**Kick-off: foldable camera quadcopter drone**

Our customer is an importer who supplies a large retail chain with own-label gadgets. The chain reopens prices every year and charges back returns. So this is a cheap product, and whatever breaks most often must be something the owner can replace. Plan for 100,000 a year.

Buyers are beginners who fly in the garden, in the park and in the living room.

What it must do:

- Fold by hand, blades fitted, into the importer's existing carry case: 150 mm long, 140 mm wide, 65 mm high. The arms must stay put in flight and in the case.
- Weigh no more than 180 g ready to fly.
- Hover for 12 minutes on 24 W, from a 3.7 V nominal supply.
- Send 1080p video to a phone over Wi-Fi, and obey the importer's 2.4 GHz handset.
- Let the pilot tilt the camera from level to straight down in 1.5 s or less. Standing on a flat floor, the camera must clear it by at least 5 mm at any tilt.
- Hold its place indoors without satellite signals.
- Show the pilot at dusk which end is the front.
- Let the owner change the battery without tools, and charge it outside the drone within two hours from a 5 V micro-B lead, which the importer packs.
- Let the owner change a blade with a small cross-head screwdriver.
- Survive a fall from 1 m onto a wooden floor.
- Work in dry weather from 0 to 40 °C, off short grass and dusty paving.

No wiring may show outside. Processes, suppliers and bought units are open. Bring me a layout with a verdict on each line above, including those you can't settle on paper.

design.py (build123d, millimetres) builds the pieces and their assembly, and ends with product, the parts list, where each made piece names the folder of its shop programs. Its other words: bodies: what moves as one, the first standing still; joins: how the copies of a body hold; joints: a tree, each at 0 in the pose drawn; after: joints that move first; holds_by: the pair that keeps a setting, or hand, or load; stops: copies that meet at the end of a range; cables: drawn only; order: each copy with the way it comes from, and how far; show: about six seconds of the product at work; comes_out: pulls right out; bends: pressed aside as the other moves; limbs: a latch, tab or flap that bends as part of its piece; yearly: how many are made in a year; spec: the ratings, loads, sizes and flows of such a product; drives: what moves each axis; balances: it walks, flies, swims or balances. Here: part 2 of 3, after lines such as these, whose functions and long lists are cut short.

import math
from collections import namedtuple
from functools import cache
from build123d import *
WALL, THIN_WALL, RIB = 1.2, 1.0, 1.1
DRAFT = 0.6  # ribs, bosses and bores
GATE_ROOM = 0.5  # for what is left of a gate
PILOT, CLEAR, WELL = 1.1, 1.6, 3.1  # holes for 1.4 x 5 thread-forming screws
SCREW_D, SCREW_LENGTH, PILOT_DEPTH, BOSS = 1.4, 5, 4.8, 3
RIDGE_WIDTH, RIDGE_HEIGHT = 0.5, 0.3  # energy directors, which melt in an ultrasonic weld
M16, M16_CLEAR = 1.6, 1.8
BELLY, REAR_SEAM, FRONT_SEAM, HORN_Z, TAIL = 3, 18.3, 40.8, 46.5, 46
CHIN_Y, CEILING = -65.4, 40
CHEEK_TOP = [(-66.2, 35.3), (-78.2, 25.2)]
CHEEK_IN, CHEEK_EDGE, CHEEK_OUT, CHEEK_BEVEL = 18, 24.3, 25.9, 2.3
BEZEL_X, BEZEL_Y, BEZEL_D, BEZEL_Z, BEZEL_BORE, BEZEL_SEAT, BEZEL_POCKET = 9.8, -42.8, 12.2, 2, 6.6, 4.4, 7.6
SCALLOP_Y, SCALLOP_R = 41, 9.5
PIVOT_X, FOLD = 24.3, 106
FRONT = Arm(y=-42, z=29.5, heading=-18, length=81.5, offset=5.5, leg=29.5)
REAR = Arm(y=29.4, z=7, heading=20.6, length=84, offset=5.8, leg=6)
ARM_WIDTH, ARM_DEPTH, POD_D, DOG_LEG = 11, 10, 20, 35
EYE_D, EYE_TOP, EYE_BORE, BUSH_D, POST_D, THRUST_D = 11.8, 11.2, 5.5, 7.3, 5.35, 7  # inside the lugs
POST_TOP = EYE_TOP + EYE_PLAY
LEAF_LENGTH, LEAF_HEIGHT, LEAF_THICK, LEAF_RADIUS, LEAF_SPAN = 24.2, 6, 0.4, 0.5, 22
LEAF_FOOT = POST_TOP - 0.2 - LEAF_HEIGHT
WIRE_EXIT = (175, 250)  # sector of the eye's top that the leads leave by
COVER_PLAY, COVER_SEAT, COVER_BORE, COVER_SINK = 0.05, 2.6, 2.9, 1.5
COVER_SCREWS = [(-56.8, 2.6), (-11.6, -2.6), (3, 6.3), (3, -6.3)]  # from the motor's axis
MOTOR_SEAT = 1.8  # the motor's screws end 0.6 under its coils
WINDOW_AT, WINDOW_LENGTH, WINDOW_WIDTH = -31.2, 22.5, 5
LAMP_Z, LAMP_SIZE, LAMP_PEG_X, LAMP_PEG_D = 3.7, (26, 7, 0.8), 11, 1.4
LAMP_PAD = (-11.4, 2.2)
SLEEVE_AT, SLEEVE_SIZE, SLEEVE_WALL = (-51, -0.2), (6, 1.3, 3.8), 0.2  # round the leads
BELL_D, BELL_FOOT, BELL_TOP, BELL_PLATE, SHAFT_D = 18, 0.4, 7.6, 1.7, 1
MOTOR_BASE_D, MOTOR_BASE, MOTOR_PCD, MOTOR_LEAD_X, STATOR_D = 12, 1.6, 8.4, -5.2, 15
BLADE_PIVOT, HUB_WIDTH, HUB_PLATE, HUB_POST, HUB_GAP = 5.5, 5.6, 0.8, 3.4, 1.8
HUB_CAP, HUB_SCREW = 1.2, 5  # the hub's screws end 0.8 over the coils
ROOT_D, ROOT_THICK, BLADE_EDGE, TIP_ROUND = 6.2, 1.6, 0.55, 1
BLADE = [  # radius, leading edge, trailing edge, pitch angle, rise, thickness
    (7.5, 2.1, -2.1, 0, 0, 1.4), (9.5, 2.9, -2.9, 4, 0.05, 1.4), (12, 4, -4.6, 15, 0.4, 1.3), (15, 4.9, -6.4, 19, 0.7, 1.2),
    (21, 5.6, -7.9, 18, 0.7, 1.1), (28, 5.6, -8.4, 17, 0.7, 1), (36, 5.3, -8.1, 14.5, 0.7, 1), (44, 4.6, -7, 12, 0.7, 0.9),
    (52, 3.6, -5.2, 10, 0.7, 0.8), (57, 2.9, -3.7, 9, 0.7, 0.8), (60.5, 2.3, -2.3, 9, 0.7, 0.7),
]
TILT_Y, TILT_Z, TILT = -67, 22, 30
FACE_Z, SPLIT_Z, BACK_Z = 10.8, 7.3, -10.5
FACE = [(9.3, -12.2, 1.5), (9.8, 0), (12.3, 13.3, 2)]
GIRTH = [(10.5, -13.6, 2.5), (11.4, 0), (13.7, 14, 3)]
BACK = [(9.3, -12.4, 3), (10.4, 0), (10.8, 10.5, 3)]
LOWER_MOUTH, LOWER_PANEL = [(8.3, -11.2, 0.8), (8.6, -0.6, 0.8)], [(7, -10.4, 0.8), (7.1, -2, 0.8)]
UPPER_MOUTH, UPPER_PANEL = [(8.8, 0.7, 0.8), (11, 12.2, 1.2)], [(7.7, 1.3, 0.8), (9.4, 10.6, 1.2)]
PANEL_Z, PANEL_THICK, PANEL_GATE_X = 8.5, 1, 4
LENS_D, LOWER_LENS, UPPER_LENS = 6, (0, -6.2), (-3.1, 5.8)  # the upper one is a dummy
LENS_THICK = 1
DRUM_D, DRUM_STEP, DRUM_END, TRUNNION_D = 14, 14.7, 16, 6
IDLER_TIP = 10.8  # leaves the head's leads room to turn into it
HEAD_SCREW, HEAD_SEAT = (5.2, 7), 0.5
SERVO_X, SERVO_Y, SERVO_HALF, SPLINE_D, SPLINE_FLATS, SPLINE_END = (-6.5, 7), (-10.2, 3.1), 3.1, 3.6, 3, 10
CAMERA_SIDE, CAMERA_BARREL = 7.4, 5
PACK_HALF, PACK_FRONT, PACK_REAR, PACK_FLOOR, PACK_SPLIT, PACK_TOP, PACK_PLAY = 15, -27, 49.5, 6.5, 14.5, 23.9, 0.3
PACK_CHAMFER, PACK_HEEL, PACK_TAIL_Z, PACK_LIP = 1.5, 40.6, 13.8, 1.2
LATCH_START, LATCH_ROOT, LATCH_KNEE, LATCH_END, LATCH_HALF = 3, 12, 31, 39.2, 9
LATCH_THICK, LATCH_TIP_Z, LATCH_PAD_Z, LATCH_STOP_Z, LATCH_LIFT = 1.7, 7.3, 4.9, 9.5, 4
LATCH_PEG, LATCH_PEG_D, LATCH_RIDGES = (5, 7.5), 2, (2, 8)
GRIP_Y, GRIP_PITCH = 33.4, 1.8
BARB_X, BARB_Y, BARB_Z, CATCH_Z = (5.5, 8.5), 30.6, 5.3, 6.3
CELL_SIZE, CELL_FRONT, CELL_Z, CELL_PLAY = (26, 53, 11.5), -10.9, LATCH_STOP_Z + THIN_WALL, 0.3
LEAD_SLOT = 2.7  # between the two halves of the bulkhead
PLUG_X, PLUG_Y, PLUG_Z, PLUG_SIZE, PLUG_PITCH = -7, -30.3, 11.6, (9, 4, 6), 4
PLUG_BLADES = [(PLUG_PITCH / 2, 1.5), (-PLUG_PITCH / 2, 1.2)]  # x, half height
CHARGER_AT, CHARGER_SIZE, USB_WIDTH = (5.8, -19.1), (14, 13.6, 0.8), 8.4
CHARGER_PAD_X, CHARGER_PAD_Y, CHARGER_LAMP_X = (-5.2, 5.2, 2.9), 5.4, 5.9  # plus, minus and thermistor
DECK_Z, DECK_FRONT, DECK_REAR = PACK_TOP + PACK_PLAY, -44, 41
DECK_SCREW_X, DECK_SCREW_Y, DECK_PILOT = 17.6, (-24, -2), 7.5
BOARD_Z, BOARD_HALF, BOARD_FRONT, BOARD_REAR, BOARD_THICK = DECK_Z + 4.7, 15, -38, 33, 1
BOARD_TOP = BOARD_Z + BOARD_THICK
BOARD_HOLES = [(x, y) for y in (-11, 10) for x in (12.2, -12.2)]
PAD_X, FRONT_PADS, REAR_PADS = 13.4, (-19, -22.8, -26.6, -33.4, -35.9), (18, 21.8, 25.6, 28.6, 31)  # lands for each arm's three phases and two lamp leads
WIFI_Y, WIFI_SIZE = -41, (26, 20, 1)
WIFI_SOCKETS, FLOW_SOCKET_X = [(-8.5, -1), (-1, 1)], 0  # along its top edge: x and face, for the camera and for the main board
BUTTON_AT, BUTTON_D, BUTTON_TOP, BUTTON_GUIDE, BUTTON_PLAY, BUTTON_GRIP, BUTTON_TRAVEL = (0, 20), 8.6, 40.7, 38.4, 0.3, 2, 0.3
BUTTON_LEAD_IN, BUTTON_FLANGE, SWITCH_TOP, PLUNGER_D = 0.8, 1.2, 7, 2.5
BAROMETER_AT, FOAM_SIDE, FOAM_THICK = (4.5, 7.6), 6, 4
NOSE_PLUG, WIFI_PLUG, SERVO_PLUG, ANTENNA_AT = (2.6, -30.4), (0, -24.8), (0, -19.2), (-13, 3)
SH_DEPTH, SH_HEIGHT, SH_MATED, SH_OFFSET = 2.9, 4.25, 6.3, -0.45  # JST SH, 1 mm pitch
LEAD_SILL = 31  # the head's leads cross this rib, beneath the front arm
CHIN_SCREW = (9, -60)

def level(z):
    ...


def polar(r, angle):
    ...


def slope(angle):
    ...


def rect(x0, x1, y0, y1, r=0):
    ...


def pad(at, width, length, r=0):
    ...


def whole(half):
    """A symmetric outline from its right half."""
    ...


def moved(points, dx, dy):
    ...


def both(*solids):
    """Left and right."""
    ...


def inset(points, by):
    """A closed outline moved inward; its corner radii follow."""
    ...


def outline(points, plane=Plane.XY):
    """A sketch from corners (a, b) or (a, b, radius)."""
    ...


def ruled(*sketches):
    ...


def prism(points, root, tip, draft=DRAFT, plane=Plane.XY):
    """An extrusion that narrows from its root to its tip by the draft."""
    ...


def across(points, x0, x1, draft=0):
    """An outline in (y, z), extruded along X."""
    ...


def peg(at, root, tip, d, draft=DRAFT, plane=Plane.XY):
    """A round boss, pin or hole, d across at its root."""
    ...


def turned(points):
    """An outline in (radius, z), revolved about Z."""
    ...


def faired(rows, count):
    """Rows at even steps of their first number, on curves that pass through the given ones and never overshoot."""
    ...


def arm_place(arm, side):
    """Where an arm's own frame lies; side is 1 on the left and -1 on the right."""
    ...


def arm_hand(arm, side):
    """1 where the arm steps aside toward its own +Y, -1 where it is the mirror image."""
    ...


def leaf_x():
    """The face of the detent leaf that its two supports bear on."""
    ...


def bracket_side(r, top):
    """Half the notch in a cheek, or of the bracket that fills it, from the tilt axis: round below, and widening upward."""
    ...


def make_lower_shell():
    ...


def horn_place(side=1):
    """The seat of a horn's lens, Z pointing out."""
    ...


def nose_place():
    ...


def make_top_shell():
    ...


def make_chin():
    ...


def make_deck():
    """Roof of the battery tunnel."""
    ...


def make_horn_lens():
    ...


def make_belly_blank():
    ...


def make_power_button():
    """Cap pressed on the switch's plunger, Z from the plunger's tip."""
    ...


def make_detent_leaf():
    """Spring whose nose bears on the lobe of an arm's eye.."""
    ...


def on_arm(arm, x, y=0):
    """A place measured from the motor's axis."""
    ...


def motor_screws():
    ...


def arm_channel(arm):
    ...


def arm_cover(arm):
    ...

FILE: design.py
def handed(shape, hand):
    with BuildPart() as piece:
        add(shape if hand > 0 else shape.mirror(Plane.XZ))
    return piece.part


def make_front_left_arm():
    return handed(arm_channel(FRONT), arm_hand(FRONT, 1))


def make_front_right_arm():
    return handed(arm_channel(FRONT), arm_hand(FRONT, -1))


def make_rear_left_arm():
    return handed(arm_channel(REAR), arm_hand(REAR, 1))


def make_rear_right_arm():
    return handed(arm_channel(REAR), arm_hand(REAR, -1))


def make_front_left_cover():
    return handed(arm_cover(FRONT), arm_hand(FRONT, 1))


def make_front_right_cover():
    return handed(arm_cover(FRONT), arm_hand(FRONT, -1))


def make_rear_left_cover():
    return handed(arm_cover(REAR), arm_hand(REAR, 1))


def make_rear_right_cover():
    return handed(arm_cover(REAR), arm_hand(REAR, -1))


def window_pocket():
    return prism(pad((0, 0), 18, 2.6, 1.25), WALL + 1, WALL, 3)


def make_arm_window():
    """Smoked lens; its flange lies inside the cover, and two posts carry the lamp board."""
    with BuildPart() as window:
        with BuildSketch():
            SlotOverall(WINDOW_LENGTH - 0.2, WINDOW_WIDTH - 0.2)
        extrude(amount=WALL)
        with BuildSketch(level(WALL)):
            RectangleRounded(*LAMP_SIZE[:2], 1.5)
        extrude(amount=1)
        add(both(peg((LAMP_PEG_X, 0), WALL + 1, LAMP_Z, 2.6, 2), peg((LAMP_PEG_X, 0), LAMP_Z, LAMP_Z + LAMP_SIZE[2], LAMP_PEG_D, 3)))
        add(window_pocket(), mode=Mode.SUBTRACT)
    return window.part


def make_lamp_board():
    """Its lamps are on top."""
    with BuildPart() as board:
        with BuildSketch():
            Rectangle(*LAMP_SIZE[:2])
            with GridLocations(2 * LAMP_PEG_X, 0, 2, 1):
                Circle(LAMP_PEG_D / 2 + 0.1, mode=Mode.SUBTRACT)
        extrude(amount=LAMP_SIZE[2])
    return board.part


def make_lead_sleeve():
    """Sleeve on an arm's five leads, glued under its roof to take their pull."""
    length, width, height = SLEEVE_SIZE
    section = pad((0, -height / 2), width, height, 0.3)
    with BuildPart() as sleeve:
        add(across(section, -length / 2, length / 2))
        add(across(inset(section, SLEEVE_WALL), -length / 2, length / 2), mode=Mode.SUBTRACT)
    return sleeve.part


# ---------------------------------------------------------------- rotors

def make_motor_stator():
    """Size 1503 outrunner: base, bearing tube and nine wound teeth."""
    with BuildPart() as stator:
        add([peg((0, 0), 0, MOTOR_BASE, MOTOR_BASE_D, 0), peg((0, 0), 0, BELL_TOP - BELL_PLATE - 0.1, 5, 0)])
        with BuildSketch(level(2.2)):
            Circle(STATOR_D / 2)
            Circle(STATOR_D / 2 - 0.7, mode=Mode.SUBTRACT)
            with PolarLocations(STATOR_D / 2, 9, 20):
                Rectangle(2, 0.9, mode=Mode.SUBTRACT)
            with PolarLocations(4.6, 9):
                Rectangle(4.8, 1.2)
        extrude(amount=3)
        add([Rot(0, 0, 40 * k) * across(pad((0, 3.7), 2.3, 3.8, 0.9), 3.4, 6.5) for k in range(9)])
        add([peg((0, 0), 0, BELL_TOP, SHAFT_D + 0.04, 0), *(peg(at, 0, MOTOR_BASE, M16, 0) for at in motor_screws())], mode=Mode.SUBTRACT)
    return stator.part


def make_motor_bell():
    """Its rotor: bell with four windows, twelve magnets, shaft and clip."""
    r, plate = BELL_D / 2, BELL_TOP - BELL_PLATE
    with BuildPart() as bell:
        revolve(outline([(0, -0.8), (1.2, -0.8), (1.2, -0.1), (SHAFT_D / 2, -0.1), (SHAFT_D / 2, plate), (r - 0.5, plate), (r - 0.5, BELL_FOOT), (r, BELL_FOOT),
                         (r, BELL_TOP, 0.6), (SHAFT_D / 2, BELL_TOP), (SHAFT_D / 2, BELL_TOP + 1), (0, BELL_TOP + 1)], Plane.XZ), Axis.Z)
        with BuildSketch(level(2)):
            with PolarLocations(r - 0.8, 12):
                Rectangle(0.9, 3.4)
        extrude(amount=3.4)
        extrude([outline([(1.7, 1.7, 0.6), (7.6, 1.7, 0.6), (5.6, 5.6, 4), (1.7, 7.6, 0.6)], level(plate).rotated((0, 0, 90 * k))) for k in range(4)],
                amount=BELL_PLATE, dir=(0, 0, 1), mode=Mode.SUBTRACT)
        add(both(peg((BLADE_PIVOT, 0), plate, BELL_TOP, M16, 0)), mode=Mode.SUBTRACT)
    return bell.part


def make_hub():
    """Bar on the bell, centred by the shaft; the blades turn on its two posts."""
    with BuildPart() as hub:
        with BuildSketch():
            SlotCenterToCenter(2 * BLADE_PIVOT, HUB_WIDTH)
        extrude(amount=HUB_PLATE)
        add(both(peg((BLADE_PIVOT, 0), HUB_PLATE, HUB_PLATE + HUB_GAP, HUB_POST)))
        add([peg((0, 0), 0, HUB_PLATE, SHAFT_D + 0.1, 0), *both(peg((BLADE_PIVOT, 0), 0, HUB_PLATE + HUB_GAP, M16_CLEAR, 0))], mode=Mode.SUBTRACT)
    return hub.part


def make_hub_cap():
    with BuildPart() as cap:
        with BuildSketch():
            SlotCenterToCenter(2 * BLADE_PIVOT, HUB_WIDTH)
            with GridLocations(2 * BLADE_PIVOT, 0, 2, 1):
                Circle(M16_CLEAR / 2, mode=Mode.SUBTRACT)
        extrude(amount=HUB_CAP)
        fillet(cap.faces().sort_by(Axis.Z)[-1].outer_wire().edges(), 0.4)
    return cap.part


def blade_stations():
    """At each station: points along the camber line from the leading edge, with the thickness there."""
    stations = []
    for radius, lead, trail, pitch, rise, thick in faired(BLADE, 22):
        line = []
        for t in (0, 0.12, 0.35, 0.6, 0.82, 1):
            y, belly = lead + (trail - lead) * t, math.sin(math.pi * t ** 0.7)
            z = rise + (y - (lead + trail) / 2) * slope(pitch) + belly * 0.04 * (lead - trail) * min(pitch / 10, 1)
            line.append((Vector(radius - BLADE_PIVOT, y, z), BLADE_EDGE + (thick - BLADE_EDGE) * belly))
        stations.append(line)
    return stations


@cache
def blade():
    """Turns anticlockwise, seen from above; the origin is the middle of its root."""
    sections = []
    for line in blade_stations():
        upper, lower = ([p + Vector(0, 0, s * t / 2) for p, t in line] for s in (1, -1))
        sections.append(Face(Wire([Edge.make_spline(upper, parameters=list(range(6))), Edge.make_line(upper[-1], lower[-1]),
                                   Edge.make_spline(lower[::-1], parameters=list(range(6))), Edge.make_line(lower[0], upper[0])])))
    with BuildPart() as part:
        loft(sections)
        (x0, lead0, trail0, *_), (x1, lead1, trail1, *_) = BLADE[-2:]
        plan = [(x0, lead0 + 0.3), (x1, lead1 - 0.05, TIP_ROUND), (x1, trail1 + 0.05, TIP_ROUND), (x0, trail0 - 0.3), (x0, -20), (x1 + 5, -20), (x1 + 5, 20), (x0, 20)]
        add(prism(moved(plan, -BLADE_PIVOT - 0.05, 0), -3, 5, 0), mode=Mode.SUBTRACT)  # rounds the tip's corners
        Cylinder(ROOT_D / 2, ROOT_THICK)
        Cylinder(HUB_POST / 2 + 0.1, ROOT_THICK, mode=Mode.SUBTRACT)
    return part.part


def make_blade_a():
    return handed(blade(), 1)


def make_blade_b():
    return handed(blade(), -1)


# ---------------------------------------------------------------- camera

def head_skin(wall):
    return ruled(outline(inset(whole(GIRTH), wall), level(SPLIT_Z)), outline(inset(whole(BACK), wall), level(BACK_Z + wall)))


def head_wells():
    return both(Pos(*HEAD_SCREW) * turned([(0, BACK_Z - 1), (WELL / 2 + 0.05, BACK_Z - 1), (WELL / 2 - 0.08, HEAD_SEAT - WALL), (CLEAR / 2, HEAD_SEAT - WALL),
                                           (CLEAR / 2, HEAD_SEAT), (0, HEAD_SEAT)]))


def head_bores():
    return both(peg((0, 0), DRUM_END + 1, 8.6, TRUNNION_D + 0.3, DRAFT, Plane.YZ))


@cache
def make_head_shell():
    (x0, x1), (y0, y1) = SERVO_X, SERVO_Y
    # Inside: two screw tubes and the servo's cradle
    cradle = prism(rect(-0.5, 0.5, -15, y1 + 1.6), 1, BACK_Z, -DRAFT) + prism(rect(-13, 13, -6.5, -5.5), 1, BACK_Z, -DRAFT)
    cradle -= prism(rect(x0 - 0.1, x1 + 0.1, y0 - 0.1, y1 + 0.1), -SERVO_HALF, 2, -DRAFT)
    tubes = both(prism(rect(HEAD_SCREW[0] - 2.6, HEAD_SCREW[0] + 2.6, HEAD_SCREW[1] - 2.6, 17, 2.5), HEAD_SEAT, BACK_Z, -DRAFT))
    groove = peg((0, 0), DRUM_END, 12.6, DRUM_D - 2.6, 1, Plane.YZ) - peg((0, 0), 12.6, DRUM_END, TRUNNION_D + 2.5, 1, Plane.YZ)
    with BuildPart() as shell:
        add(head_skin(0))
        fillet(shell.edges().group_by(Axis.Z)[0], 1.5)
        add(both(peg((0, 0), 8, DRUM_STEP, DRUM_D + 0.1, DRAFT, Plane.YZ), peg((0, 0), DRUM_STEP, DRUM_END, DRUM_D - 0.6, DRAFT, Plane.YZ)))
        add(head_skin(WALL) - [cradle, *tubes], mode=Mode.SUBTRACT)
        add([*both(groove), *head_bores(), *head_wells()], mode=Mode.SUBTRACT)
    return shell.part


@cache
def make_head_frame():
    inner = inset(whole(GIRTH), WALL + 0.25)
    with BuildPart() as frame:
        loft([outline(whole(GIRTH), level(SPLIT_Z)), outline(whole(FACE), level(FACE_Z))], ruled=True)
        for mouth, panel in ((LOWER_MOUTH, LOWER_PANEL), (UPPER_MOUTH, UPPER_PANEL)):
            loft([outline(whole(mouth), level(FACE_Z)), outline(whole(panel), level(PANEL_Z + PANEL_THICK)), outline(whole(panel), level(PANEL_Z))],
                 ruled=True, mode=Mode.SUBTRACT)
            add(prism(pad((PANEL_GATE_X, panel[0][1]), 2.4, 2 * GATE_ROOM), PANEL_Z, FACE_Z, -DRAFT), mode=Mode.SUBTRACT)  # room for the panel's gate
        # Behind: locating tabs, screw bosses, and walls that hold the camera and press the servo into its cradle
        add([prism(rect(-2, 2, inner[2][1] - 1.6, inner[2][1] - 0.3), SPLIT_Z, SPLIT_Z - 1.5),
             *both(prism(rect(inner[0][0] - 1.3, inner[0][0], -9, -5), SPLIT_Z, SPLIT_Z - 1.5), peg(HEAD_SCREW, SPLIT_Z, HEAD_SEAT, BOSS + 0.2),
                   prism(pad((CAMERA_SIDE / 2 + 0.75, LOWER_LENS[1] + 2), 1.3, 3), SPLIT_Z, SERVO_HALF + 0.05))])
        add([peg(LOWER_LENS, PANEL_Z, SPLIT_Z, CAMERA_BARREL + 0.1, 0), *both(peg(HEAD_SCREW, HEAD_SEAT, HEAD_SEAT + PILOT_DEPTH, PILOT, 0))], mode=Mode.SUBTRACT)
        # The dummy lens: a ring and a dome moulded behind its pane
        rings = [(0, 1), (2.2, 1), (2.2, 0), (2, -0.25), (1.7, -0.25), (1.55, 0), (1.3, 0), (1.1, -0.3), (0.6, -0.05, 1), (0, -0.05)]
        add(Pos(*UPPER_LENS, PANEL_Z) * turned(rings), mode=Mode.SUBTRACT)
    return frame.part


def face_panel(points, lens):
    with BuildPart() as panel:
        extrude(outline(inset(whole(points), 0.1)), amount=PANEL_THICK, dir=(0, 0, 1))
        add(peg(lens, 0, PANEL_THICK, LENS_D + 0.3, 0), mode=Mode.SUBTRACT)
    return panel.part


def make_lower_panel():
    return face_panel(LOWER_PANEL, LOWER_LENS)


def make_upper_panel():
    return face_panel(UPPER_PANEL, UPPER_LENS)


def make_lens_cover():
    """A flat, parallel pane inside a raised rim; the camera's own lens forms the image."""
    r = LENS_D / 2
    with BuildPart() as lens:
        revolve(outline([(0, 0), (r, 0), (r, LENS_THICK + 0.2), (r - 0.5, LENS_THICK + 0.2), (r - 0.7, LENS_THICK), (0, LENS_THICK)], Plane.XZ), Axis.Z)
        split(bisect_by=Plane.YZ.offset(LENS_D / 2 - 0.3), keep=Keep.BOTTOM)  # flat for the gate
    return lens.part


def camera_module(barrel, length):
    """Image sensor with its lens; the lens looks along Z from the mounting face."""
    with BuildPart() as module:
        extrude(outline(pad((0, 0), CAMERA_SIDE, CAMERA_SIDE, 0.5)), amount=3.5, dir=(0, 0, -1))
        revolve(outline([(0, 0), (barrel / 2, 0), (barrel / 2, length), (barrel / 2 - 0.4, length), (barrel / 2 - 0.5, length - 0.3), (1.7, length - 0.3),
                         (1.6, length), (0.9, length), (0.6, length - 0.4), (0, length - 0.3)], Plane.XZ), Axis.Z)
    return module.part


def make_main_camera():
    return camera_module(CAMERA_BARREL, PANEL_Z - SPLIT_Z - 0.1)


def make_flow_camera():
    return camera_module(BEZEL_BORE - 0.1, WALL)


def spline_end(grow=0):
    return peg((0, 0), SERVO_X[1] + 0.2, SPLINE_END, SPLINE_D + grow, 0, Plane.YZ) & across(pad((0, 0), SPLINE_FLATS + grow, 6), 0, 20)


def make_servo_case():
    with BuildPart() as case:
        extrude(outline(rect(*SERVO_X, *SERVO_Y, 0.6), level(-SERVO_HALF)), amount=2 * SERVO_HALF, dir=(0, 0, 1))
        add(peg((0, 0), 3, SERVO_X[1], SPLINE_D + 0.06, 0, Plane.YZ), mode=Mode.SUBTRACT)
    return case.part


def make_servo_output():
    with BuildPart() as output:
        add([peg((0, 0), 3.05, SERVO_X[1] + 0.2, SPLINE_D, 0, Plane.YZ), spline_end()])
        add(peg((0, 0), SPLINE_END, SPLINE_END - PILOT_DEPTH, PILOT, 0, Plane.YZ), mode=Mode.SUBTRACT)
    return output.part


def bracket_bore(driven):
    """The hollow of a bracket, open toward its cheek."""
    bore = [(1.75, DRUM_END + 1.4), (1.65, SPLINE_END + WALL), (CLEAR / 2, SPLINE_END + WALL), (CLEAR / 2, SPLINE_END), (0, SPLINE_END)] if driven else \
           [(2.6, DRUM_END + 1.4), (2.05, DRUM_END + 0.8), (1.7, IDLER_TIP + 0.4), (0, IDLER_TIP + 0.4)]
    return Rot(0, 90, 0) * turned([(0, 30), (DRUM_D / 2 - 1.1, 30), (DRUM_D / 2 - WALL - 0.1, DRUM_END + 1.4), *bore])


@cache
def bracket(driven):
    """Slides down into a cheek, closes it, and carries a trunnion; the origin is on the tilt axis."""
    r, face, back = DRUM_D / 2, CHEEK_IN - 0.3, CHEEK_IN + WALL - 0.1
    (y0, z0), (y1, z1) = moved(CHEEK_TOP, -TILT_Y, -TILT_Z)
    top = lambda y: z0 + (z1 - z0) * (y - y0) / (y1 - y0)
    roof = CEILING - TILT_Z - 0.1
    plate = lambda r: [*bracket_side(r, roof), (y0 + 0.5, roof), (y0 + 0.15, z0), *whole(bracket_side(r, top(-r - 0.4)))[2:]]
    lid = [(y0 + 0.15, z0), (y1 + 1.6, top(y1 + 1.6)), (y1 + 1.6, top(y1 + 1.6) - 1.5), (y0 + 0.15, z0 - 1.5)]
    with BuildPart() as part:
        add([across(plate(r), face, back), across(plate(r + 1), back, back + 1.1), across(lid, back + 1.1, CHEEK_EDGE - 0.6, DRAFT)])
        add([peg((0, 0), face, DRUM_END + 0.2, DRUM_D - 0.1, 1, Plane.YZ),
             Rot(0, 90, 0) * turned([(0, face), (TRUNNION_D / 2 + 0.05, face), (TRUNNION_D / 2 - 0.06, (tip := SERVO_X[1] + 0.4 if driven else IDLER_TIP) + 0.4),
                                     (TRUNNION_D / 2 - 0.36, tip), (0, tip)])])
        add(bracket_bore(driven) - across(lid, back + 1.1, 31), mode=Mode.SUBTRACT)
        if driven:
            add(Rot(90 + TILT, 0, 0) * spline_end(0.06), mode=Mode.SUBTRACT)
        else:  # the head's leads are laid in from behind, with their plugs on
            add([across(rect(1, 12, -0.6, 0.6), back + 2, 8, -DRAFT), peg((0, 0), IDLER_TIP + 0.4, IDLER_TIP, 3.4, -30, Plane.YZ)], mode=Mode.SUBTRACT)
    return part.part


def make_drive_bracket():
    return handed(bracket(True), 1)


def make_idler_bracket():
    with BuildPart() as part:
        add(bracket(False).mirror(Plane.YZ))
    return part.part


# ---------------------------------------------------------------- battery pack

def pack_plan(by=0):
    return inset(rect(-PACK_HALF, PACK_HALF, PACK_FRONT, PACK_REAR, 1.6), by)


def pack_skin(wall, lid=False):
    """Tray or lid, from their joint to the floor or the top. The tray's nose is chamfered, to ride over the sill."""
    if lid:
        return prism(pack_plan(wall), PACK_SPLIT, PACK_TOP - wall, 1)
    side = [(PACK_FRONT - 3, PACK_FLOOR + PACK_CHAMFER + 3), (PACK_FRONT + PACK_CHAMFER, PACK_FLOOR), (PACK_HEEL, PACK_FLOOR),
            (2 * PACK_REAR - PACK_HEEL, 2 * PACK_TAIL_Z - PACK_FLOOR), (PACK_FRONT - 3, PACK_TOP)]
    return prism(pack_plan(wall), PACK_SPLIT, PACK_FLOOR - 1, 1) & across(inset(side, wall), -20, 20)


def latch_recess(grow=0):
    """The closed recess under the tray: a seat for the latch's root, and a roof that stops its tongue. Grown by the wall, it is the hump inside."""
    seat, roof = PACK_FLOOR + LATCH_THICK + grow, LATCH_STOP_Z + grow
    side = [(-10, 0), (-10, seat), (LATCH_ROOT - grow, seat), (LATCH_ROOT - grow + 0.1, roof), (50, roof), (50, 0)]
    return prism(inset(rect(-LATCH_HALF - 0.5, LATCH_HALF + 0.5, LATCH_START - 0.5, LATCH_END + 0.6, 0.5), -grow), PACK_FLOOR, roof + 1, 1) & across(side, -15, 15)


def latch_peg_holes():
    return both(peg(LATCH_PEG, PACK_FLOOR + LATCH_THICK, PACK_FLOOR + LATCH_THICK + THIN_WALL, LATCH_PEG_D + 0.1, 0))


def pack_ports():
    """Openings in the front wall: for the plug's blades, for the USB micro-B plug, and for the charge lamp."""
    ports = [(PLUG_X, PLUG_PITCH + 2.4, (1, 5)), (CHARGER_AT[0], USB_WIDTH, (0.5, 4)), (CHARGER_AT[0] + CHARGER_LAMP_X, 1.2, (0.8, 3.3))]
    return [prism(pad((x, PACK_FRONT), width, 2.6), PACK_SPLIT, PLUG_Z + z, DRAFT) for x, width, ends in ports for z in ends]


def cell_walls():
    """Plans of the walls across the pack that hold the cell in a crash: the bulkhead ahead of it, and the stop behind."""
    front, rear = CELL_FRONT - CELL_PLAY, CELL_FRONT + CELL_SIZE[1] + CELL_PLAY
    return [rect(-PACK_HALF, PACK_HALF, y, y + THIN_WALL) for y in (front - THIN_WALL, rear)]


@cache
def make_pack_tray():
    bulkhead, stop = CELL_FRONT - CELL_PLAY - THIN_WALL, PACK_FRONT + THIN_WALL + 0.2 + PLUG_SIZE[2]
    ribs = [prism(plan, PACK_SPLIT, PACK_FLOOR, -DRAFT) for plan in cell_walls()]
    ribs += both(prism(rect(LATCH_HALF + 0.55, LATCH_HALF + 0.55 + THIN_WALL, bulkhead + 0.5, LATCH_ROOT + 1), CELL_Z, PACK_FLOOR, -DRAFT),  # carry the cell, ahead of the hump
                 prism(rect(PACK_HALF - 2.1, PACK_HALF, -17, bulkhead + 0.5), PACK_SPLIT, PACK_FLOOR, -DRAFT))
    ribs += [prism(rect(-PACK_HALF, PACK_HALF, y - 0.5, y + 0.5), PLUG_Z, PACK_FLOOR, -DRAFT) for y in (-23.2, stop - 0.5)]  # under the socket and the charge board
    ribs += [prism(rect(CHARGER_AT[0] - 0.5, CHARGER_AT[0] + 0.5, stop - 0.5, bulkhead + 0.5), PLUG_Z, PACK_FLOOR, -DRAFT),
             prism(rect(PLUG_X - 0.5, PLUG_X + 0.5, stop, bulkhead + 0.5), PACK_SPLIT, PACK_FLOOR, -DRAFT)]  # takes the push of the plug
    ribs += both(prism(rect(6, 6 + THIN_WALL, CELL_FRONT + CELL_SIZE[1] + 1, PACK_REAR), PACK_SPLIT, PACK_FLOOR, -DRAFT))
    foot, lean = (THIN_WALL - RIDGE_WIDTH) / 2, 30
    ridge = prism(pack_plan(foot), PACK_SPLIT, PACK_SPLIT + RIDGE_HEIGHT, lean) - prism(pack_plan(foot + RIDGE_WIDTH), PACK_SPLIT, PACK_SPLIT + RIDGE_HEIGHT, -lean)
    with BuildPart() as tray:
        add(pack_skin(0))
        add(pack_skin(THIN_WALL) - ribs - latch_recess(THIN_WALL), mode=Mode.SUBTRACT)
        add(both(prism(rect(PACK_HALF - 2.1, PACK_HALF - 1.15, -17, bulkhead - 0.3), PACK_SPLIT, PACK_SPLIT + 2),
                 prism(rect(6, 6 + THIN_WALL, PACK_REAR - 4, PACK_REAR - 1.15), PACK_SPLIT, PACK_SPLIT + 2)))  # tabs that locate the lid
        add(ridge)
        add([latch_recess(), *latch_peg_holes(), *pack_ports()], mode=Mode.SUBTRACT)
    return tray.part


def thumb_pad(by=0):
    """Plan of the latch's pad, which fills the scallop in the belly."""
    return peg((0, SCALLOP_Y), 0, 12, 2 * (SCALLOP_R - 0.4 - by), 0) & prism(rect(-12, 12, 0, LATCH_END - by), 0, 12, 0)


def thumb_pocket():
    return thumb_pad(1.1) & prism(rect(-12, 12, 0, 50), LATCH_PAD_Z + THIN_WALL, 12, 0)

@cache
def make_pack_latch():
    """Sprung tongue, welded by its root under the tray; its two barbs drop behind the catches in the belly."""
    top = PACK_FLOOR + LATCH_THICK
    side = [(LATCH_START, 0), (LATCH_START, top), (LATCH_KNEE, top), (LATCH_END, LATCH_TIP_Z), (LATCH_END, 0)]
    with BuildPart() as latch:
        extrude(outline(rect(-LATCH_HALF, LATCH_HALF, LATCH_START, GRIP_Y + GRIP_PITCH, 0.5), level(PACK_FLOOR)), amount=LATCH_THICK, dir=(0, 0, 1))
        add(thumb_pad() & prism(rect(-12, 12, 0, 50), LATCH_PAD_Z, top, 0))
        add(across(side, -12, 12), mode=Mode.INTERSECT)
        add(prism(whole([(3.2, GRIP_Y - 1, 0.5), (4.9, LATCH_END - 0.5, 0.5)]), LATCH_PAD_Z, LATCH_PAD_Z - 0.3, 20))  # the grip's raised field
        for k in range(3):
            y, z = GRIP_Y + k * GRIP_PITCH, LATCH_PAD_Z - 0.3
            add(across([(y - 0.55, z), (y - 0.3, z - 0.6), (y + 0.3, z - 0.6), (y + 0.55, z)], -2.8 - 0.55 * k, 2.8 + 0.55 * k))
        add(both(across([(BARB_Y, PACK_FLOOR), (BARB_Y, BARB_Z), (BARB_Y - 0.7, BARB_Z), (BARB_Y - 3.2, PACK_FLOOR)], *BARB_X)))
        add(both(peg(LATCH_PEG, top, top + THIN_WALL, LATCH_PEG_D, 3)))
        add(both(*(prism(pad((x, LATCH_PEG[1]), RIDGE_WIDTH, LATCH_ROOT - LATCH_START - 0.6), top, top + RIDGE_HEIGHT, 30) for x in LATCH_RIDGES)))
        add(thumb_pocket(), mode=Mode.SUBTRACT)
    return latch.part


@cache
def make_pack_lid():
    ribs = [prism(plan, PACK_SPLIT + LEAD_SLOT, PACK_TOP, -DRAFT) for plan in cell_walls()]
    ribs.append(prism(rect(PLUG_X - 0.5, PLUG_X + 0.5, PACK_FRONT, CELL_FRONT - 1), PLUG_Z + PLUG_SIZE[2] + 0.1, PACK_TOP, -DRAFT))  # holds the socket down
    ribs.append(prism(pad((CHARGER_AT[0], CELL_FRONT - 3), THIN_WALL, 4), PLUG_Z + PLUG_SIZE[2], PACK_TOP, -DRAFT))  # backs the bulkhead
    lip = prism(rect(-PACK_HALF - PACK_LIP, PACK_HALF + PACK_LIP, PACK_REAR - 1.4, PACK_REAR, 0.5), PACK_SPLIT, PACK_TOP + PACK_LIP)
    with BuildPart() as lid:
        add(pack_skin(0, lid=True))
        fillet(lid.edges().group_by(Axis.Z)[-1], 1)
        add(lip)  # for the fingers that draw the pack
        add(pack_skin(THIN_WALL, lid=True) - ribs, mode=Mode.SUBTRACT)
        add(pack_ports(), mode=Mode.SUBTRACT)
    return lid.part


def make_cell():
    with BuildPart() as cell:
        Box(*CELL_SIZE, align=(Align.CENTER, Align.MIN, Align.MIN))
        fillet(cell.edges().filter_by(Axis.Y), 0.6)
    return cell.part


def plug_blades(y0, y1, grow=0):
    """A wide and a narrow blade, so that the pair goes together one way only."""
    return [prism(rect(x - 0.3 - grow, x + 0.3 + grow, y0, y1), 3 - h - grow, 3 + h + grow, 0) for x, h in PLUG_BLADES]


def make_battery_plug():
    with BuildPart() as plug:
        Box(*PLUG_SIZE, align=(Align.CENTER, Align.CENTER, Align.MIN))
        add([*plug_blades(0, 8.4), *(prism(pad((x, 3), 0.6, 2 * h), -8.4, -9, 20, Plane.XZ) for x, h in PLUG_BLADES)])  # with pointed tips
    return plug.part


def make_battery_socket():
    with BuildPart() as socket:
        Box(PLUG_SIZE[0], PLUG_SIZE[2], PLUG_SIZE[2], align=(Align.CENTER, Align.MIN, Align.MIN))
        add(plug_blades(0, 5.2, 0.02), mode=Mode.SUBTRACT)
        add([prism(pad((x, 3), 0.64, 2 * h + 0.04), -0.8, 0, -30, Plane.XZ) for x, h in PLUG_BLADES], mode=Mode.SUBTRACT)  # flared mouths
    return socket.part


def make_charge_board():
    with BuildPart() as board:
        Box(*CHARGER_SIZE, align=(Align.CENTER, Align.CENTER, Align.MIN))
    return board.part


# ---------------------------------------------------------------- electronics

def make_main_board():
    with BuildPart() as board:
        with BuildSketch():
            add(outline(rect(-BOARD_HALF, BOARD_HALF, BOARD_FRONT, BOARD_REAR, 1)))
            with Locations(*BOARD_HOLES):
                Circle(CLEAR / 2, mode=Mode.SUBTRACT)
        extrude(amount=BOARD_THICK)
    return board.part


def sh_tongue(ways, tight=0):
    """The keyed part of a JST SH plug, which enters its socket; Z from the socket's foot."""
    return prism(pad((0, 0), ways + 1 + tight, 1.8 + tight), 1.25, SH_HEIGHT, 0) + prism(pad((ways / 2, 1), 0.5, 0.3), 1.25, SH_HEIGHT, 0)


def sh_socket(ways):
    with BuildPart() as socket:
        Box(ways + 2, SH_DEPTH, SH_HEIGHT, align=(Align.CENTER, Align.CENTER, Align.MIN))
        add(sh_tongue(ways), mode=Mode.SUBTRACT)
    return socket.part


def sh_plug(ways):
    with BuildPart() as plug:
        add([sh_tongue(ways, 0.02), prism(pad((0, 0), ways + 1.02, SH_DEPTH - 0.1), SH_HEIGHT, SH_MATED, 0)])
    return plug.part


def make_nose_socket():
    return sh_socket(6)


def make_wifi_socket():
    return sh_socket(4)


def make_servo_socket():
    return sh_socket(3)


def make_nose_plug():
    return sh_plug(6)


def make_video_plug():
    return sh_plug(4)


def make_servo_plug():
    return sh_plug(3)


def on_wifi(x, face):
    """The foot of a socket at the Wi-Fi module's top edge."""
    return x, face * (WIFI_SIZE[2] + SH_DEPTH) / 2, WIFI_SIZE[1] - SH_HEIGHT


def make_wifi_module():
    """All its sockets open upward at the top edge, where they are reached once it stands in the deck."""
    width, height, thick = WIFI_SIZE
    with BuildPart() as module:
        Box(width, thick, height, align=(Align.CENTER, Align.CENTER, Align.MIN))
        with Locations((4, 1.2, 8)):  # screening can
            Box(14, 1.6, 12)
        with Locations((FLOW_SOCKET_X, -1, height - 1.5)):  # socket for the flow camera's flat cable
            Box(9, 1.2, 3)
        add([Pos(on_wifi(*at)) * sh_socket(4) for at in WIFI_SOCKETS])
    return module.part


def make_switch_body():
    """Surface-mount tactile switch, 4.5 x 4.5 x 7."""
    with BuildPart() as body:
        Box(4.5, 4.5, 3, align=(Align.CENTER, Align.CENTER, Align.MIN))
        add([peg((0, 0), 2.1 - BUTTON_TRAVEL, 2.4, PLUNGER_D + 0.9, 0), peg((0, 0), 2.4, 3, PLUNGER_D + 0.1, 0)], mode=Mode.SUBTRACT)
    return body.part


def make_switch_plunger():
    with BuildPart() as plunger:
        add([peg((0, 0), 2.1, 2.4, PLUNGER_D + 0.8, 0), peg((0, 0), 2.4, SWITCH_TOP, PLUNGER_D, 0)])
    return plunger.part


def make_barometer_pad():
    """Open-cell foam that keeps the rotors' draught off the barometer. It is stuck to the top shell, and its bare face is pressed on the sensor."""
    with BuildPart() as foam:
        extrude(outline(pad((0, 0), FOAM_SIDE, FOAM_SIDE, 0.5)), amount=FOAM_THICK, dir=(0, 0, 1))
    return foam.part


def make_led():
    """Leaded lamp, 3 mm."""
    with BuildPart() as led:
        revolve(outline([(0, 0), (1.9, 0), (1.9, 1), (1.5, 1), (1.5, 5.16, 1.49), (0, 5.16)], Plane.XZ), Axis.Z)
        with Locations((1.25, 0, -2), (-1.25, 0, -2)):
            Box(0.5, 0.5, 4)
    return led.part


def pan_screw(d, length, head, height, point):
    with BuildPart() as screw:
        revolve(outline([(0, -length), (point[0] / 2, -length), (d / 2, point[1] - length), (d / 2, 0), (head / 2, 0), (head / 2, height, height / 2), (0, height)], Plane.XZ), Axis.Z)
        with Locations((0, 0, height)):  # cross recess
            Box(head * 0.55, 0.4, height, mode=Mode.SUBTRACT)
            Box(0.4, head * 0.55, height, mode=Mode.SUBTRACT)
    return screw.part


def make_shell_screw():
    return pan_screw(SCREW_D, SCREW_LENGTH, 2.7, 1.16, (0.3, 1.12))


def make_motor_screw():
    return pan_screw(M16, 3, 3.2, 1.3, (1.2, 0.2))


def make_hub_screw():
    """Its low head passes under the front arm as the rear arm folds."""
    return pan_screw(M16, HUB_SCREW, 3.2, 0.6, (1.2, 0.2))


# ---------------------------------------------------------------- places

# The four corners: name, arm, side, hand of rotation (1: anticlockwise from above), the rotor's angle to its arm, and the swing of its two blades
Corner = namedtuple("Corner", "name arm side spin angle swing")
CORNERS = [Corner("front left", FRONT, 1, -1, -90.5, (0, 0)), Corner("front right", FRONT, -1, 1, 90.5, (0, 0)),
           Corner("rear left", REAR, 1, 1, -89.6, (0, 13.5)), Corner("rear right", REAR, -1, -1, 93.6, (0, -12.5))]
BODY = Rot(0, 0, 180)  # the pieces are drawn with the nose toward -Y
FLIP = Rot(180, 0, 0)
HEAD = BODY * Pos(0, TILT_Y, TILT_Z) * Rot(90 + TILT, 0, 0)


def in_arm(c, x, y, z):
    return BODY * arm_place(c.arm, c.side) * Pos(x, y * arm_hand(c.arm, c.side), z)


def from_motor(c, x, y, z):
    return in_arm(c, *on_arm(c.arm, x, y), z)


def rotor_place(c, z=0):
    return from_motor(c, 0, 0, ARM_DEPTH + z) * Rot(0, 0, c.angle)


def blade_place(c, k):
    return rotor_place(c, BELL_TOP + HUB_PLATE + HUB_GAP / 2) * Rot(0, 0, 180 * k) * Pos(BLADE_PIVOT, 0) * Rot(0, 0, c.swing[k])


def arm_pads(c):
    """Where an arm's five leads are soldered on top of the main board."""
    return [(c.side * PAD_X, y) for y in (REAR_PADS if c.arm is REAR else FRONT_PADS)]


def socket_place(at):
    return BODY * Pos(at[0], at[1] + SH_OFFSET, BOARD_TOP)


def leaf_place(c):
    return BODY * Pos(c.side * leaf_x(), c.arm.y, c.arm.z + LEAF_FOOT + LEAF_HEIGHT / 2) * Rot(0, 90 * c.side, 0)


if __name__ == "__main__":
    screw, led, leaf, window, lamp = make_shell_screw(), make_led(), make_detent_leaf(), make_arm_window(), make_lamp_board()
    stator, bell, hub, hub_cap, motor_screw, hub_screw = make_motor_stator(), make_motor_bell(), make_hub(), make_hub_cap(), make_motor_screw(), make_hub_screw()
    blade_a, blade_b, horn_lens, lens_cover, sleeve = make_blade_a(), make_blade_b(), make_horn_lens(), make_lens_cover(), make_lead_sleeve()
    video_plug = make_video_plug()
    assembly = Compound(children=[
        BODY * make_lower_shell(),  # Lower shell-1
        BODY * make_top_shell(),  # Top shell-1
        BODY * make_chin(),  # Chin-1
        BODY * make_deck(),  # Deck-1
        *[BODY * horn_place(s) * horn_lens for s in (1, -1)],  # Horn lens
        *[BODY * horn_place(s) * Pos(0, 0, -5.1) * led for s in (1, -1)],  # Horn LED
        BODY * nose_place() * Pos(0, 0, -5) * led,  # Status LED-1
        BODY * Pos(BEZEL_X, BEZEL_Y, BEZEL_SEAT) * make_belly_blank(),  # Belly blank-1
        BODY * Pos(-BEZEL_X, BEZEL_Y, BEZEL_SEAT) * FLIP * make_flow_camera(),  # Flow camera-1
        BODY * Pos(PLUG_X, PLUG_Y, PLUG_Z) * make_battery_plug(),  # Battery plug-1
        BODY * Pos(0, 0, BOARD_Z) * make_main_board(),  # Main board-1
        BODY * Pos(*BAROMETER_AT, BOARD_TOP) * make_barometer_pad(),  # Barometer pad-1
        BODY * Pos(*BUTTON_AT, BOARD_TOP) * make_switch_body(),  # Power switch-1
        BODY * Pos(*BUTTON_AT, BOARD_TOP) * make_switch_plunger(),  # Switch plunger-1
        BODY * Pos(*BUTTON_AT, BOARD_TOP + SWITCH_TOP) * make_power_button(),  # Power button-1
        BODY * Pos(0, WIFI_Y, DECK_Z + WALL) * make_wifi_module(),  # Wi-Fi module-1
        socket_place(NOSE_PLUG) * make_nose_socket(),  # Nose socket-1
        socket_place(NOSE_PLUG) * make_nose_plug(),  # Nose plug-1
        socket_place(SERVO_PLUG) * make_servo_socket(),  # Servo socket-1
        socket_place(SERVO_PLUG) * make_servo_plug(),  # Servo plug-1
        socket_place(WIFI_PLUG) * make_wifi_socket(),  # Wi-Fi socket-1
        *[place * video_plug for place in (socket_place(WIFI_PLUG), *(BODY * Pos(0, WIFI_Y, DECK_Z + WALL) * Pos(on_wifi(*at)) for at in WIFI_SOCKETS))],  # Video plug
        *[leaf_place(c) * leaf for c in CORNERS],  # Detent leaf
        *[BODY * Pos(c.side * PIVOT_X, c.arm.y, c.arm.z + POST_TOP - WALL) * FLIP * screw for c in CORNERS],  # Pivot screw
        *[BODY * Pos(s * CHIN_SCREW[0], CHIN_SCREW[1], HORN_Z - WALL) * FLIP * screw for s in (1, -1)],  # Chin screw
        *[BODY * Pos(s * DECK_SCREW_X, y, DECK_Z + WALL) * screw for y in DECK_SCREW_Y for s in (1, -1)],  # Deck screw
        *[BODY * Pos(*at, BOARD_TOP) * screw for at in BOARD_HOLES],  # Board screw
        BODY * arm_place(FRONT, 1) * make_front_left_arm(),  # Front left arm-1
        BODY * arm_place(FRONT, -1) * make_front_right_arm(),  # Front right arm-1
        BODY * arm_place(REAR, 1) * make_rear_left_arm(),  # Rear left arm-1
        BODY * arm_place(REAR, -1) * make_rear_right_arm(),  # Rear right arm-1
        BODY * arm_place(FRONT, 1) * make_front_left_cover(),  # Front left cover-1
        BODY * arm_place(FRONT, -1) * make_front_right_cover(),  # Front right cover-1
        BODY * arm_place(REAR, 1) * make_rear_left_cover(),  # Rear left cover-1
        BODY * arm_place(REAR, -1) * make_rear_right_cover(),  # Rear right cover-1
        *[from_motor(c, WINDOW_AT, 0, 0) * window for c in CORNERS],  # Arm window
        *[from_motor(c, WINDOW_AT, 0, LAMP_Z + LAMP_SIZE[2]) * FLIP * lamp for c in CORNERS],  # Lamp board
        *[from_motor(c, *SLEEVE_AT, ARM_DEPTH - THIN_WALL) * sleeve for c in CORNERS],  # Lead sleeve
        *[from_motor(c, *at, COVER_SINK) * FLIP * screw for c in CORNERS for at in COVER_SCREWS],  # Cover screw
        *[from_motor(c, 0, 0, ARM_DEPTH) * stator for c in CORNERS],  # Motor stator
        *[from_motor(c, *at, ARM_DEPTH - MOTOR_SEAT) * FLIP * motor_screw for c in CORNERS for at in motor_screws()],  # Motor screw, nylon patch
        *[rotor_place(c) * bell for c in CORNERS],  # Motor bell
        *[rotor_place(c, BELL_TOP) * hub for c in CORNERS],  # Hub
        *[rotor_place(c, BELL_TOP + HUB_PLATE + HUB_GAP) * hub_cap for c in CORNERS],  # Hub cap
        *[rotor_place(c, BELL_TOP + HUB_PLATE + HUB_GAP + HUB_CAP) * Pos(s * BLADE_PIVOT, 0) * hub_screw for c in CORNERS for s in (1, -1)],  # Hub screw, nylon patch
        *[blade_place(c, k) * blade_a for c in CORNERS if c.spin > 0 for k in (0, 1)],  # Blade A
        *[blade_place(c, k) * blade_b for c in CORNERS if c.spin < 0 for k in (0, 1)],  # Blade B
        BODY * Pos(0, TILT_Y, TILT_Z) * make_drive_bracket(),  # Drive bracket-1
        BODY * Pos(0, TILT_Y, TILT_Z) * make_idler_bracket(),  # Idler bracket-1
        HEAD * make_head_shell(),  # Head shell-1
        HEAD * make_head_frame(),  # Head frame-1
        HEAD * Pos(0, 0, PANEL_Z) * make_lower_panel(),  # Lower panel-1
        HEAD * Pos(0, 0, PANEL_Z) * make_upper_panel(),  # Upper panel-1
        *[HEAD * Pos(*at, PANEL_Z) * lens_cover for at in (LOWER_LENS, UPPER_LENS)],  # Lens cover
        HEAD * Pos(*LOWER_LENS, SPLIT_Z) * make_main_camera(),  # Main camera-1
        HEAD * make_servo_case(),  # Tilt servo-1
        HEAD * make_servo_output(),  # Servo output-1
        HEAD * Pos(SPLINE_END + WALL, 0) * Rot(0, 90, 0) * screw,  # Servo screw-1
        *[HEAD * Pos(s * HEAD_SCREW[0], HEAD_SCREW[1], HEAD_SEAT - WALL) * FLIP * screw for s in (1, -1)],  # Head screw
        BODY * make_pack_tray(),  # Pack tray-1
        BODY * make_pack_lid(),  # Pack lid-1
        BODY * make_pack_latch(),  # Pack latch-1
        BODY * Pos(0, CELL_FRONT, CELL_Z) * make_cell(),  # Battery cell-1
        BODY * Pos(PLUG_X, PACK_FRONT + THIN_WALL + 0.1, PLUG_Z) * make_battery_socket(),  # Battery socket-1
        BODY * Pos(*CHARGER_AT, PLUG_Z) * make_charge_board(),  # Charge board-1
    ])


# ---------------------------------------------------------------- product

GREY, BLACK, SMOKE = "#cdcfd1 plastic", "#2c2c2e plastic", "#38383b plastic"


def made(name, material, finish, **more):
    return {name: {"folder": name.lower().replace(" ", "_"), "material": material, "finish": finish, **more}}


def spot(place, *at):
    return [round(v, 2) for v in (place * Pos(*at)).position]


def way(place, *to):
    return [round(v, 4) for v in (place * Pos(*to)).position - place.position]


UP, DOWN, LEFT, RIGHT, AFT = (way(BODY, *to) for to in [(0, 0, 1), (0, 0, -1), (1, 0, 0), (-1, 0, 0), (0, 1, 0)])


def copies(name, count, group=0):
    return [f"{name}-{group * count + k + 1}" for k in range(count)]


def put(names, origin, travel):
    return {"put": [names] if isinstance(names, str) else names, "from": origin, "travel": travel}


def tapped(at, z0, z1):
    return {"male": False, "d": M16, "pitch": 0.35, "from": [*at, z0], "to": [*at, z1]}


def wire(d, colour, points):
    return {"d": d, "finish": f"{colour} rubber", "through": points}


def arm_of(c):
    return f"{c.name.capitalize()} arm-1"


def cover_of(c):
    return f"{c.name.capitalize()} cover-1"


def blades_of(c):
    return copies("Blade A" if c.spin > 0 else "Blade B", 2, int(c.arm is REAR))


def stowed(c):
    """Rotor and blades laid back along the arm, as they must be before it folds."""
    hand = arm_hand(c.arm, c.side)
    hub_angle = (40 * hand - c.angle) % 360 - 180
    return {f"{c.name} rotor": round(hub_angle), f"{c.name} blade 1": -40 * hand - c.swing[0], f"{c.name} blade 2": 115 * hand - c.swing[1]}


def folded_first(c):
    rear = CORNERS[CORNERS.index(c) % 2 + 2]
    return stowed(c) if c is rear else {**stowed(rear), f"{rear.name} fold": FOLD, **stowed(c)}


def arm_wires(c):
    """Three phases and two lamp leads: along the arm, round the eye, up through its top and over to the main board."""
    body, arm, wires = f"{c.name} arm", c.arm, []
    for k, (d, colour, z) in enumerate([(0.7, "black", 8.4), (0.7, "yellow", 7.7), (0.7, "red", 7), (0.5, "white", 6.35), (0.5, "blue", 5.8)]):
        if k < 3:
            y = 0.8 * k - 0.5
            run = [(MOTOR_LEAD_X + 0.7, y, ARM_DEPTH), (MOTOR_LEAD_X - 0.2, y, 7.6), (-8.5, y, 6.6), (-14, y, 6.7), (-34, 0, z)]
        else:
            y = LAMP_PAD[1] * arm_hand(arm, c.side) * (-1 if k == 3 else 1)  # white is plus; the board is the same in all four arms
            run = [(WINDOW_AT + LAMP_PAD[0], y, LAMP_Z + LAMP_SIZE[2]), (WINDOW_AT + LAMP_PAD[0] - 0.6, y, z - 0.5), (WINDOW_AT + LAMP_PAD[0] - 2.6, y * 0.35, z)]
        r, leave = (BUSH_D + EYE_D) / 4 - THIN_WALL / 2, WIRE_EXIT[0] + 18 + 12 * k
        local = [(*on_arm(arm, x, y), h) for x, y, h in [*run, *((SLEEVE_AT[0] + dx, SLEEVE_AT[1], z) for dx in (3.5, -3.5)), (COVER_SCREWS[0][0] - 2, -0.3, z)]]
        local += [(12, arm.offset - 0.3, z), (5.6, 4.4, z), (*polar(r, 66), z), *((*polar(r, 95 + (leave - 135) * i / 3), z) for i in range(4))]
        local += [(*polar(r, leave - 11), z + 0.8 * min(k + 0.4, 1)), (*polar(r, leave), z + 3), (*polar(r, leave), EYE_TOP + 1.5)]
        y = arm_pads(c)[k][1]
        if arm is REAR:
            loop = BOARD_TOP + 3.6 + 0.3 * (REAR_PADS[-1] - y)
            over = [(19.5, arm.y - 2.6 - 0.3 * k, 22.6), (19, (arm.y + y - 2) / 2, 27), (18.2, y + 0.5, loop - 1.9), (15.8, y, loop), (PAD_X + 0.2, y, loop - 1.7)]
        else:
            over = [(19.4, arm.y + 2.6 + 0.4 * k, 45.4), (16, arm.y + 5.4 + 0.2 * k, 46), (PAD_X + 0.5, y - 1 + 0.2 * k, 42.5), (PAD_X, y, 35)]
        wires.append(wire(d, colour, [[body, spot(in_arm(c, *p), 0, 0, 0)] for p in local] + [["body", spot(BODY, c.side * x, y, h)] for x, y, h in [*over, (PAD_X, y, BOARD_TOP)]]))
    return wires


def head_lead(d, colour, start, dy, dz, end):
    """From inside the head through the idler's trunnion, aft in the right cheek, beneath the front arm's leaf, and up behind the bay."""
    return wire(d, colour, [["camera", spot(HEAD, *p)] for p in start] + [["body", spot(BODY, *p)] for p in [
        (-IDLER_TIP - 1, TILT_Y + dy, TILT_Z + dz), (-17.5, TILT_Y + dy, TILT_Z + dz), (-21.4 + dz / 2, TILT_Y + 1.5 + dy, TILT_Z + 2.5 + dz), (-22.2 + dz / 2, -62 + dy, 29.5),
        (-20.8 + dz, -55, LEAD_SILL + 1.4 - dy / 2), (-18.6 + dz, -50.4, LEAD_SILL + 1 - dy / 2), (-14.6, -47 - dz, LEAD_SILL + 1.5 - dy / 2), *end]])


def body_lead(d, colour, *points, on="body"):
    return wire(d, colour, [[on, spot(BODY, *p)] for p in points])


def into_plug(at, dx):
    """The end of a lead, down into a plug on the main board."""
    return [(at[0] + dx, at[1] + SH_OFFSET, BOARD_TOP + SH_MATED + rise) for rise in (2, 0)]


def into_wifi(socket, dx=0):
    """The end of a lead, down into a plug on the Wi-Fi module."""
    x, y, z = on_wifi(*WIFI_SOCKETS[socket])
    return [(x + dx, WIFI_Y + y, DECK_Z + WALL + z + SH_MATED + rise) for rise in (1, 0)]


def nose_lead(place, depth, pole, dx):
    """From a lamp in the chin, with a loop under the crown that lets the top shell lie beside the body while it is plugged in."""
    start, x = [spot(place, 1.25 * pole, 0, -depth - z) for z in (0, 4)], 4 - 0.6 * dx
    loop = [(start[1][0] / 2 + 2, -55, 49), (x, -41, 49.5), (x, -24, 47), (x, -10, 43.5), (9, -5.5 + 0.6 * dx, 41.5), (18 - x, -10, 40.5), (17 - x, -21, 41), (NOSE_PLUG[0] + 1.5 + dx, -28.5, 41)]
    return body_lead(0.5, "red" if pole > 0 else "black", *start, *loop, *into_plug(NOSE_PLUG, dx))


SHELL_SCREW = {"bought": "TAPPING 1.4x5"}
MOTOR = "brushless outrunner motor 1503, 4000 KV, 3.7 V, 4 A, 9 slots 12 poles, sensorless"
SERVO = "micro servo 2 g, 3.7 V, coreless motor, 250:1 gearbox, potentiometer, 0.02 N m"
SWITCH = "tactile switch 4.5 x 4.5 x 7, 2.6 N"
WIFI_TOP, SLOT_Z = DECK_Z + WALL + WIFI_SIZE[1], PACK_SPLIT + LEAD_SLOT / 2
SOCKETS, PLUGS = ["Nose socket-1", "Servo socket-1", "Wi-Fi socket-1"], ["Nose plug-1", "Servo plug-1", *copies("Video plug", 3)]

product = {
    "name": "Folding camera quadcopter drone",
    "yearly": 100000,
    "pieces": {
        **{k: v for name in ["Lower shell", "Top shell", "Chin", "Deck", "Power button", *(c.name.capitalize() + part for c in CORNERS for part in (" arm", " cover"))]
           for k, v in made(name, "ABS", GREY).items()},
        **{k: v for name in ["Head shell", "Head frame", "Drive bracket", "Idler bracket", "Pack tray", "Pack lid", "Pack latch"] for k, v in made(name, "ABS", SMOKE).items()},
        **{k: v for name in ["Arm window", "Horn lens", "Belly blank", "Lower panel", "Upper panel"] for k, v in made(name, "PC", BLACK).items()},
        **{k: v for name in ["Blade A", "Blade B", "Hub", "Hub cap"] for k, v in made(name, "PA6", BLACK).items()},
        **{k: v for name in ["Main board", "Lamp board", "Charge board"] for k, v in made(name, "FR4", "green plastic").items()},
        **made("Lens cover", "acrylic", "clear"),
        **made("Detent leaf", "stainless spring steel 301", "stainless steel", flexible=True),
        **made("Barometer pad", "foam", "black foam"),
        "Motor stator": {"bought": MOTOR, "finish": "copper", "material": "steel", "grams": 4, "threads": [tapped(at, 0, MOTOR_BASE) for at in motor_screws()]},
        "Motor bell": {"bought": MOTOR, "finish": "aluminium", "material": "aluminium", "grams": 2.8,
                       "threads": [tapped((s * BLADE_PIVOT, 0), BELL_TOP, BELL_TOP - BELL_PLATE) for s in (1, -1)]},
        "Tilt servo": {"bought": SERVO, "finish": "blue plastic", "material": "ABS", "grams": 1.9},
        "Servo output": {"bought": SERVO, "finish": "white plastic", "material": "acetal (POM)", "grams": 0.1},
        "Main camera": {"bought": "camera module 1080p with lens and 1 mm round four-core lead, 3.3 V", "finish": "#3c3f78 plastic", "material": "PC", "grams": 0.6},
        "Flow camera": {"bought": "optical flow camera module with lens and flat cable, 3.3 V", "finish": BLACK, "material": "PC", "grams": 0.6},
        "Wi-Fi module": {"bought": "Wi-Fi video module 2.4 GHz, two camera inputs, 3.7 V 1 W", "finish": "blue plastic", "material": "FR4", "grams": 2.4},
        "Battery cell": {"bought": "LiPo battery cell 3.7 V 1.6 Ah 25C, with protection circuit and thermistor", "finish": "aluminium", "material": "aluminium", "grams": 31},
        "Battery plug": {"bought": "two-blade battery plug, 4 mm pitch, 15 A", "finish": "black plastic", "material": "PA6", "grams": 0.5},
        "Battery socket": {"bought": "two-blade battery socket, 4 mm pitch, 15 A", "finish": "black plastic", "material": "PA6", "grams": 0.6},
        "Power switch": {"bought": SWITCH, "finish": "black plastic", "material": "PA6", "grams": 0.08},
        "Switch plunger": {"bought": SWITCH, "finish": "black plastic", "material": "PA6", "grams": 0.03},
        **{f"{name} {half}": {"bought": f"JST SH {half}, {ways} ways, 1 mm pitch", "finish": "white plastic", "material": "PA6", "grams": 0.02 * ways}
           for name, half, ways in [("Nose", "socket", 6), ("Nose", "plug", 6), ("Servo", "socket", 3), ("Servo", "plug", 3), ("Wi-Fi", "socket", 4), ("Video", "plug", 4)]},
        "Lead sleeve": {"bought": "PVC cable sleeve 2.5 mm, 6 long", "finish": "black rubber", "material": "PVC", "grams": 0.02},
        "Horn LED": {"bought": "LED 3", "finish": "clear"},
        "Status LED": {"bought": "LED 3", "finish": BLACK},
        **{f"{name} screw": SHELL_SCREW for name in ["Pivot", "Chin", "Deck", "Board", "Cover", "Head", "Servo"]},
        "Motor screw, nylon patch": {"bought": "ISO7045 M1.6x3"},
        "Hub screw, nylon patch": {"bought": "wafer-head screw M1.6x5, cross recess, head 3.2 x 0.6", "finish": "blackened steel", "material": "steel", "grams": 0.1,
                                   "threads": [{"male": True, "d": M16, "pitch": 0.35, "from": [0, 0, 0], "to": [0, 0, -HUB_SCREW]}]},
    },
    "bodies": {
        "body": ["Lower shell-1"],
        **{f"{c.name} arm": [arm_of(c), cover_of(c), f"Arm window-{i + 1}", f"Lamp board-{i + 1}", f"Lead sleeve-{i + 1}", f"Motor stator-{i + 1}",
                             *copies("Motor screw, nylon patch", 3, i), *copies("Cover screw", 4, i)]
           for i, c in enumerate(CORNERS)},
        **{f"{c.name} rotor": [f"Motor bell-{i + 1}", f"Hub-{i + 1}", f"Hub cap-{i + 1}", *copies("Hub screw, nylon patch", 2, i)] for i, c in enumerate(CORNERS)},
        **{f"{c.name} blade {k + 1}": [name] for c in CORNERS for k, name in enumerate(blades_of(c))},
        "camera": ["Head shell-1", "Head frame-1", "Lower panel-1", "Upper panel-1", *copies("Lens cover", 2), "Main camera-1", "Tilt servo-1", *copies("Head screw", 2)],
        "battery": ["Pack tray-1", "Pack lid-1", "Pack latch-1", "Battery cell-1", "Battery socket-1", "Charge board-1"],
        "button": ["Power button-1", "Switch plunger-1"],
    },
    "joins": [
        *([f"Horn lens-{k}", "Chin-1", "glue"] for k in (1, 2)), *([f"Horn LED-{k}", f"Horn lens-{k}", "glue"] for k in (1, 2)), ["Status LED-1", "Chin-1", "glue"],
        *([*pair, "glue"] for k, c in enumerate(CORNERS, 1)
          for pair in ((f"Lead sleeve-{k}", arm_of(c)), (f"Arm window-{k}", cover_of(c)), (f"Lamp board-{k}", f"Arm window-{k}"))),
        ["Belly blank-1", "Lower shell-1", "glue"], ["Flow camera-1", "Lower shell-1", "glue"],
        *([name, "Head frame-1", "glue"] for name in ["Lower panel-1", "Upper panel-1", "Main camera-1", *copies("Lens cover", 2)]),
        *([name, "Main board-1", "solder"] for name in ["Power switch-1", *SOCKETS]), ["Power button-1", "Switch plunger-1", "press"],
        *([plug, socket, "press"] for plug, socket in zip(PLUGS, [*SOCKETS, "Wi-Fi module-1", "Wi-Fi module-1"])),  # by their friction locks
        ["Barometer pad-1", "Top shell-1", "glue"],
        ["Pack lid-1", "Pack tray-1", "weld"], ["Pack latch-1", "Pack tray-1", "weld"],  # ultrasonic, on their ridges
        ["Battery cell-1", "Pack tray-1", "glue"],  # by double-sided tape on the hump
        *([name, "Pack tray-1", "glue"] for name in ["Battery socket-1", "Charge board-1"]),
    ],
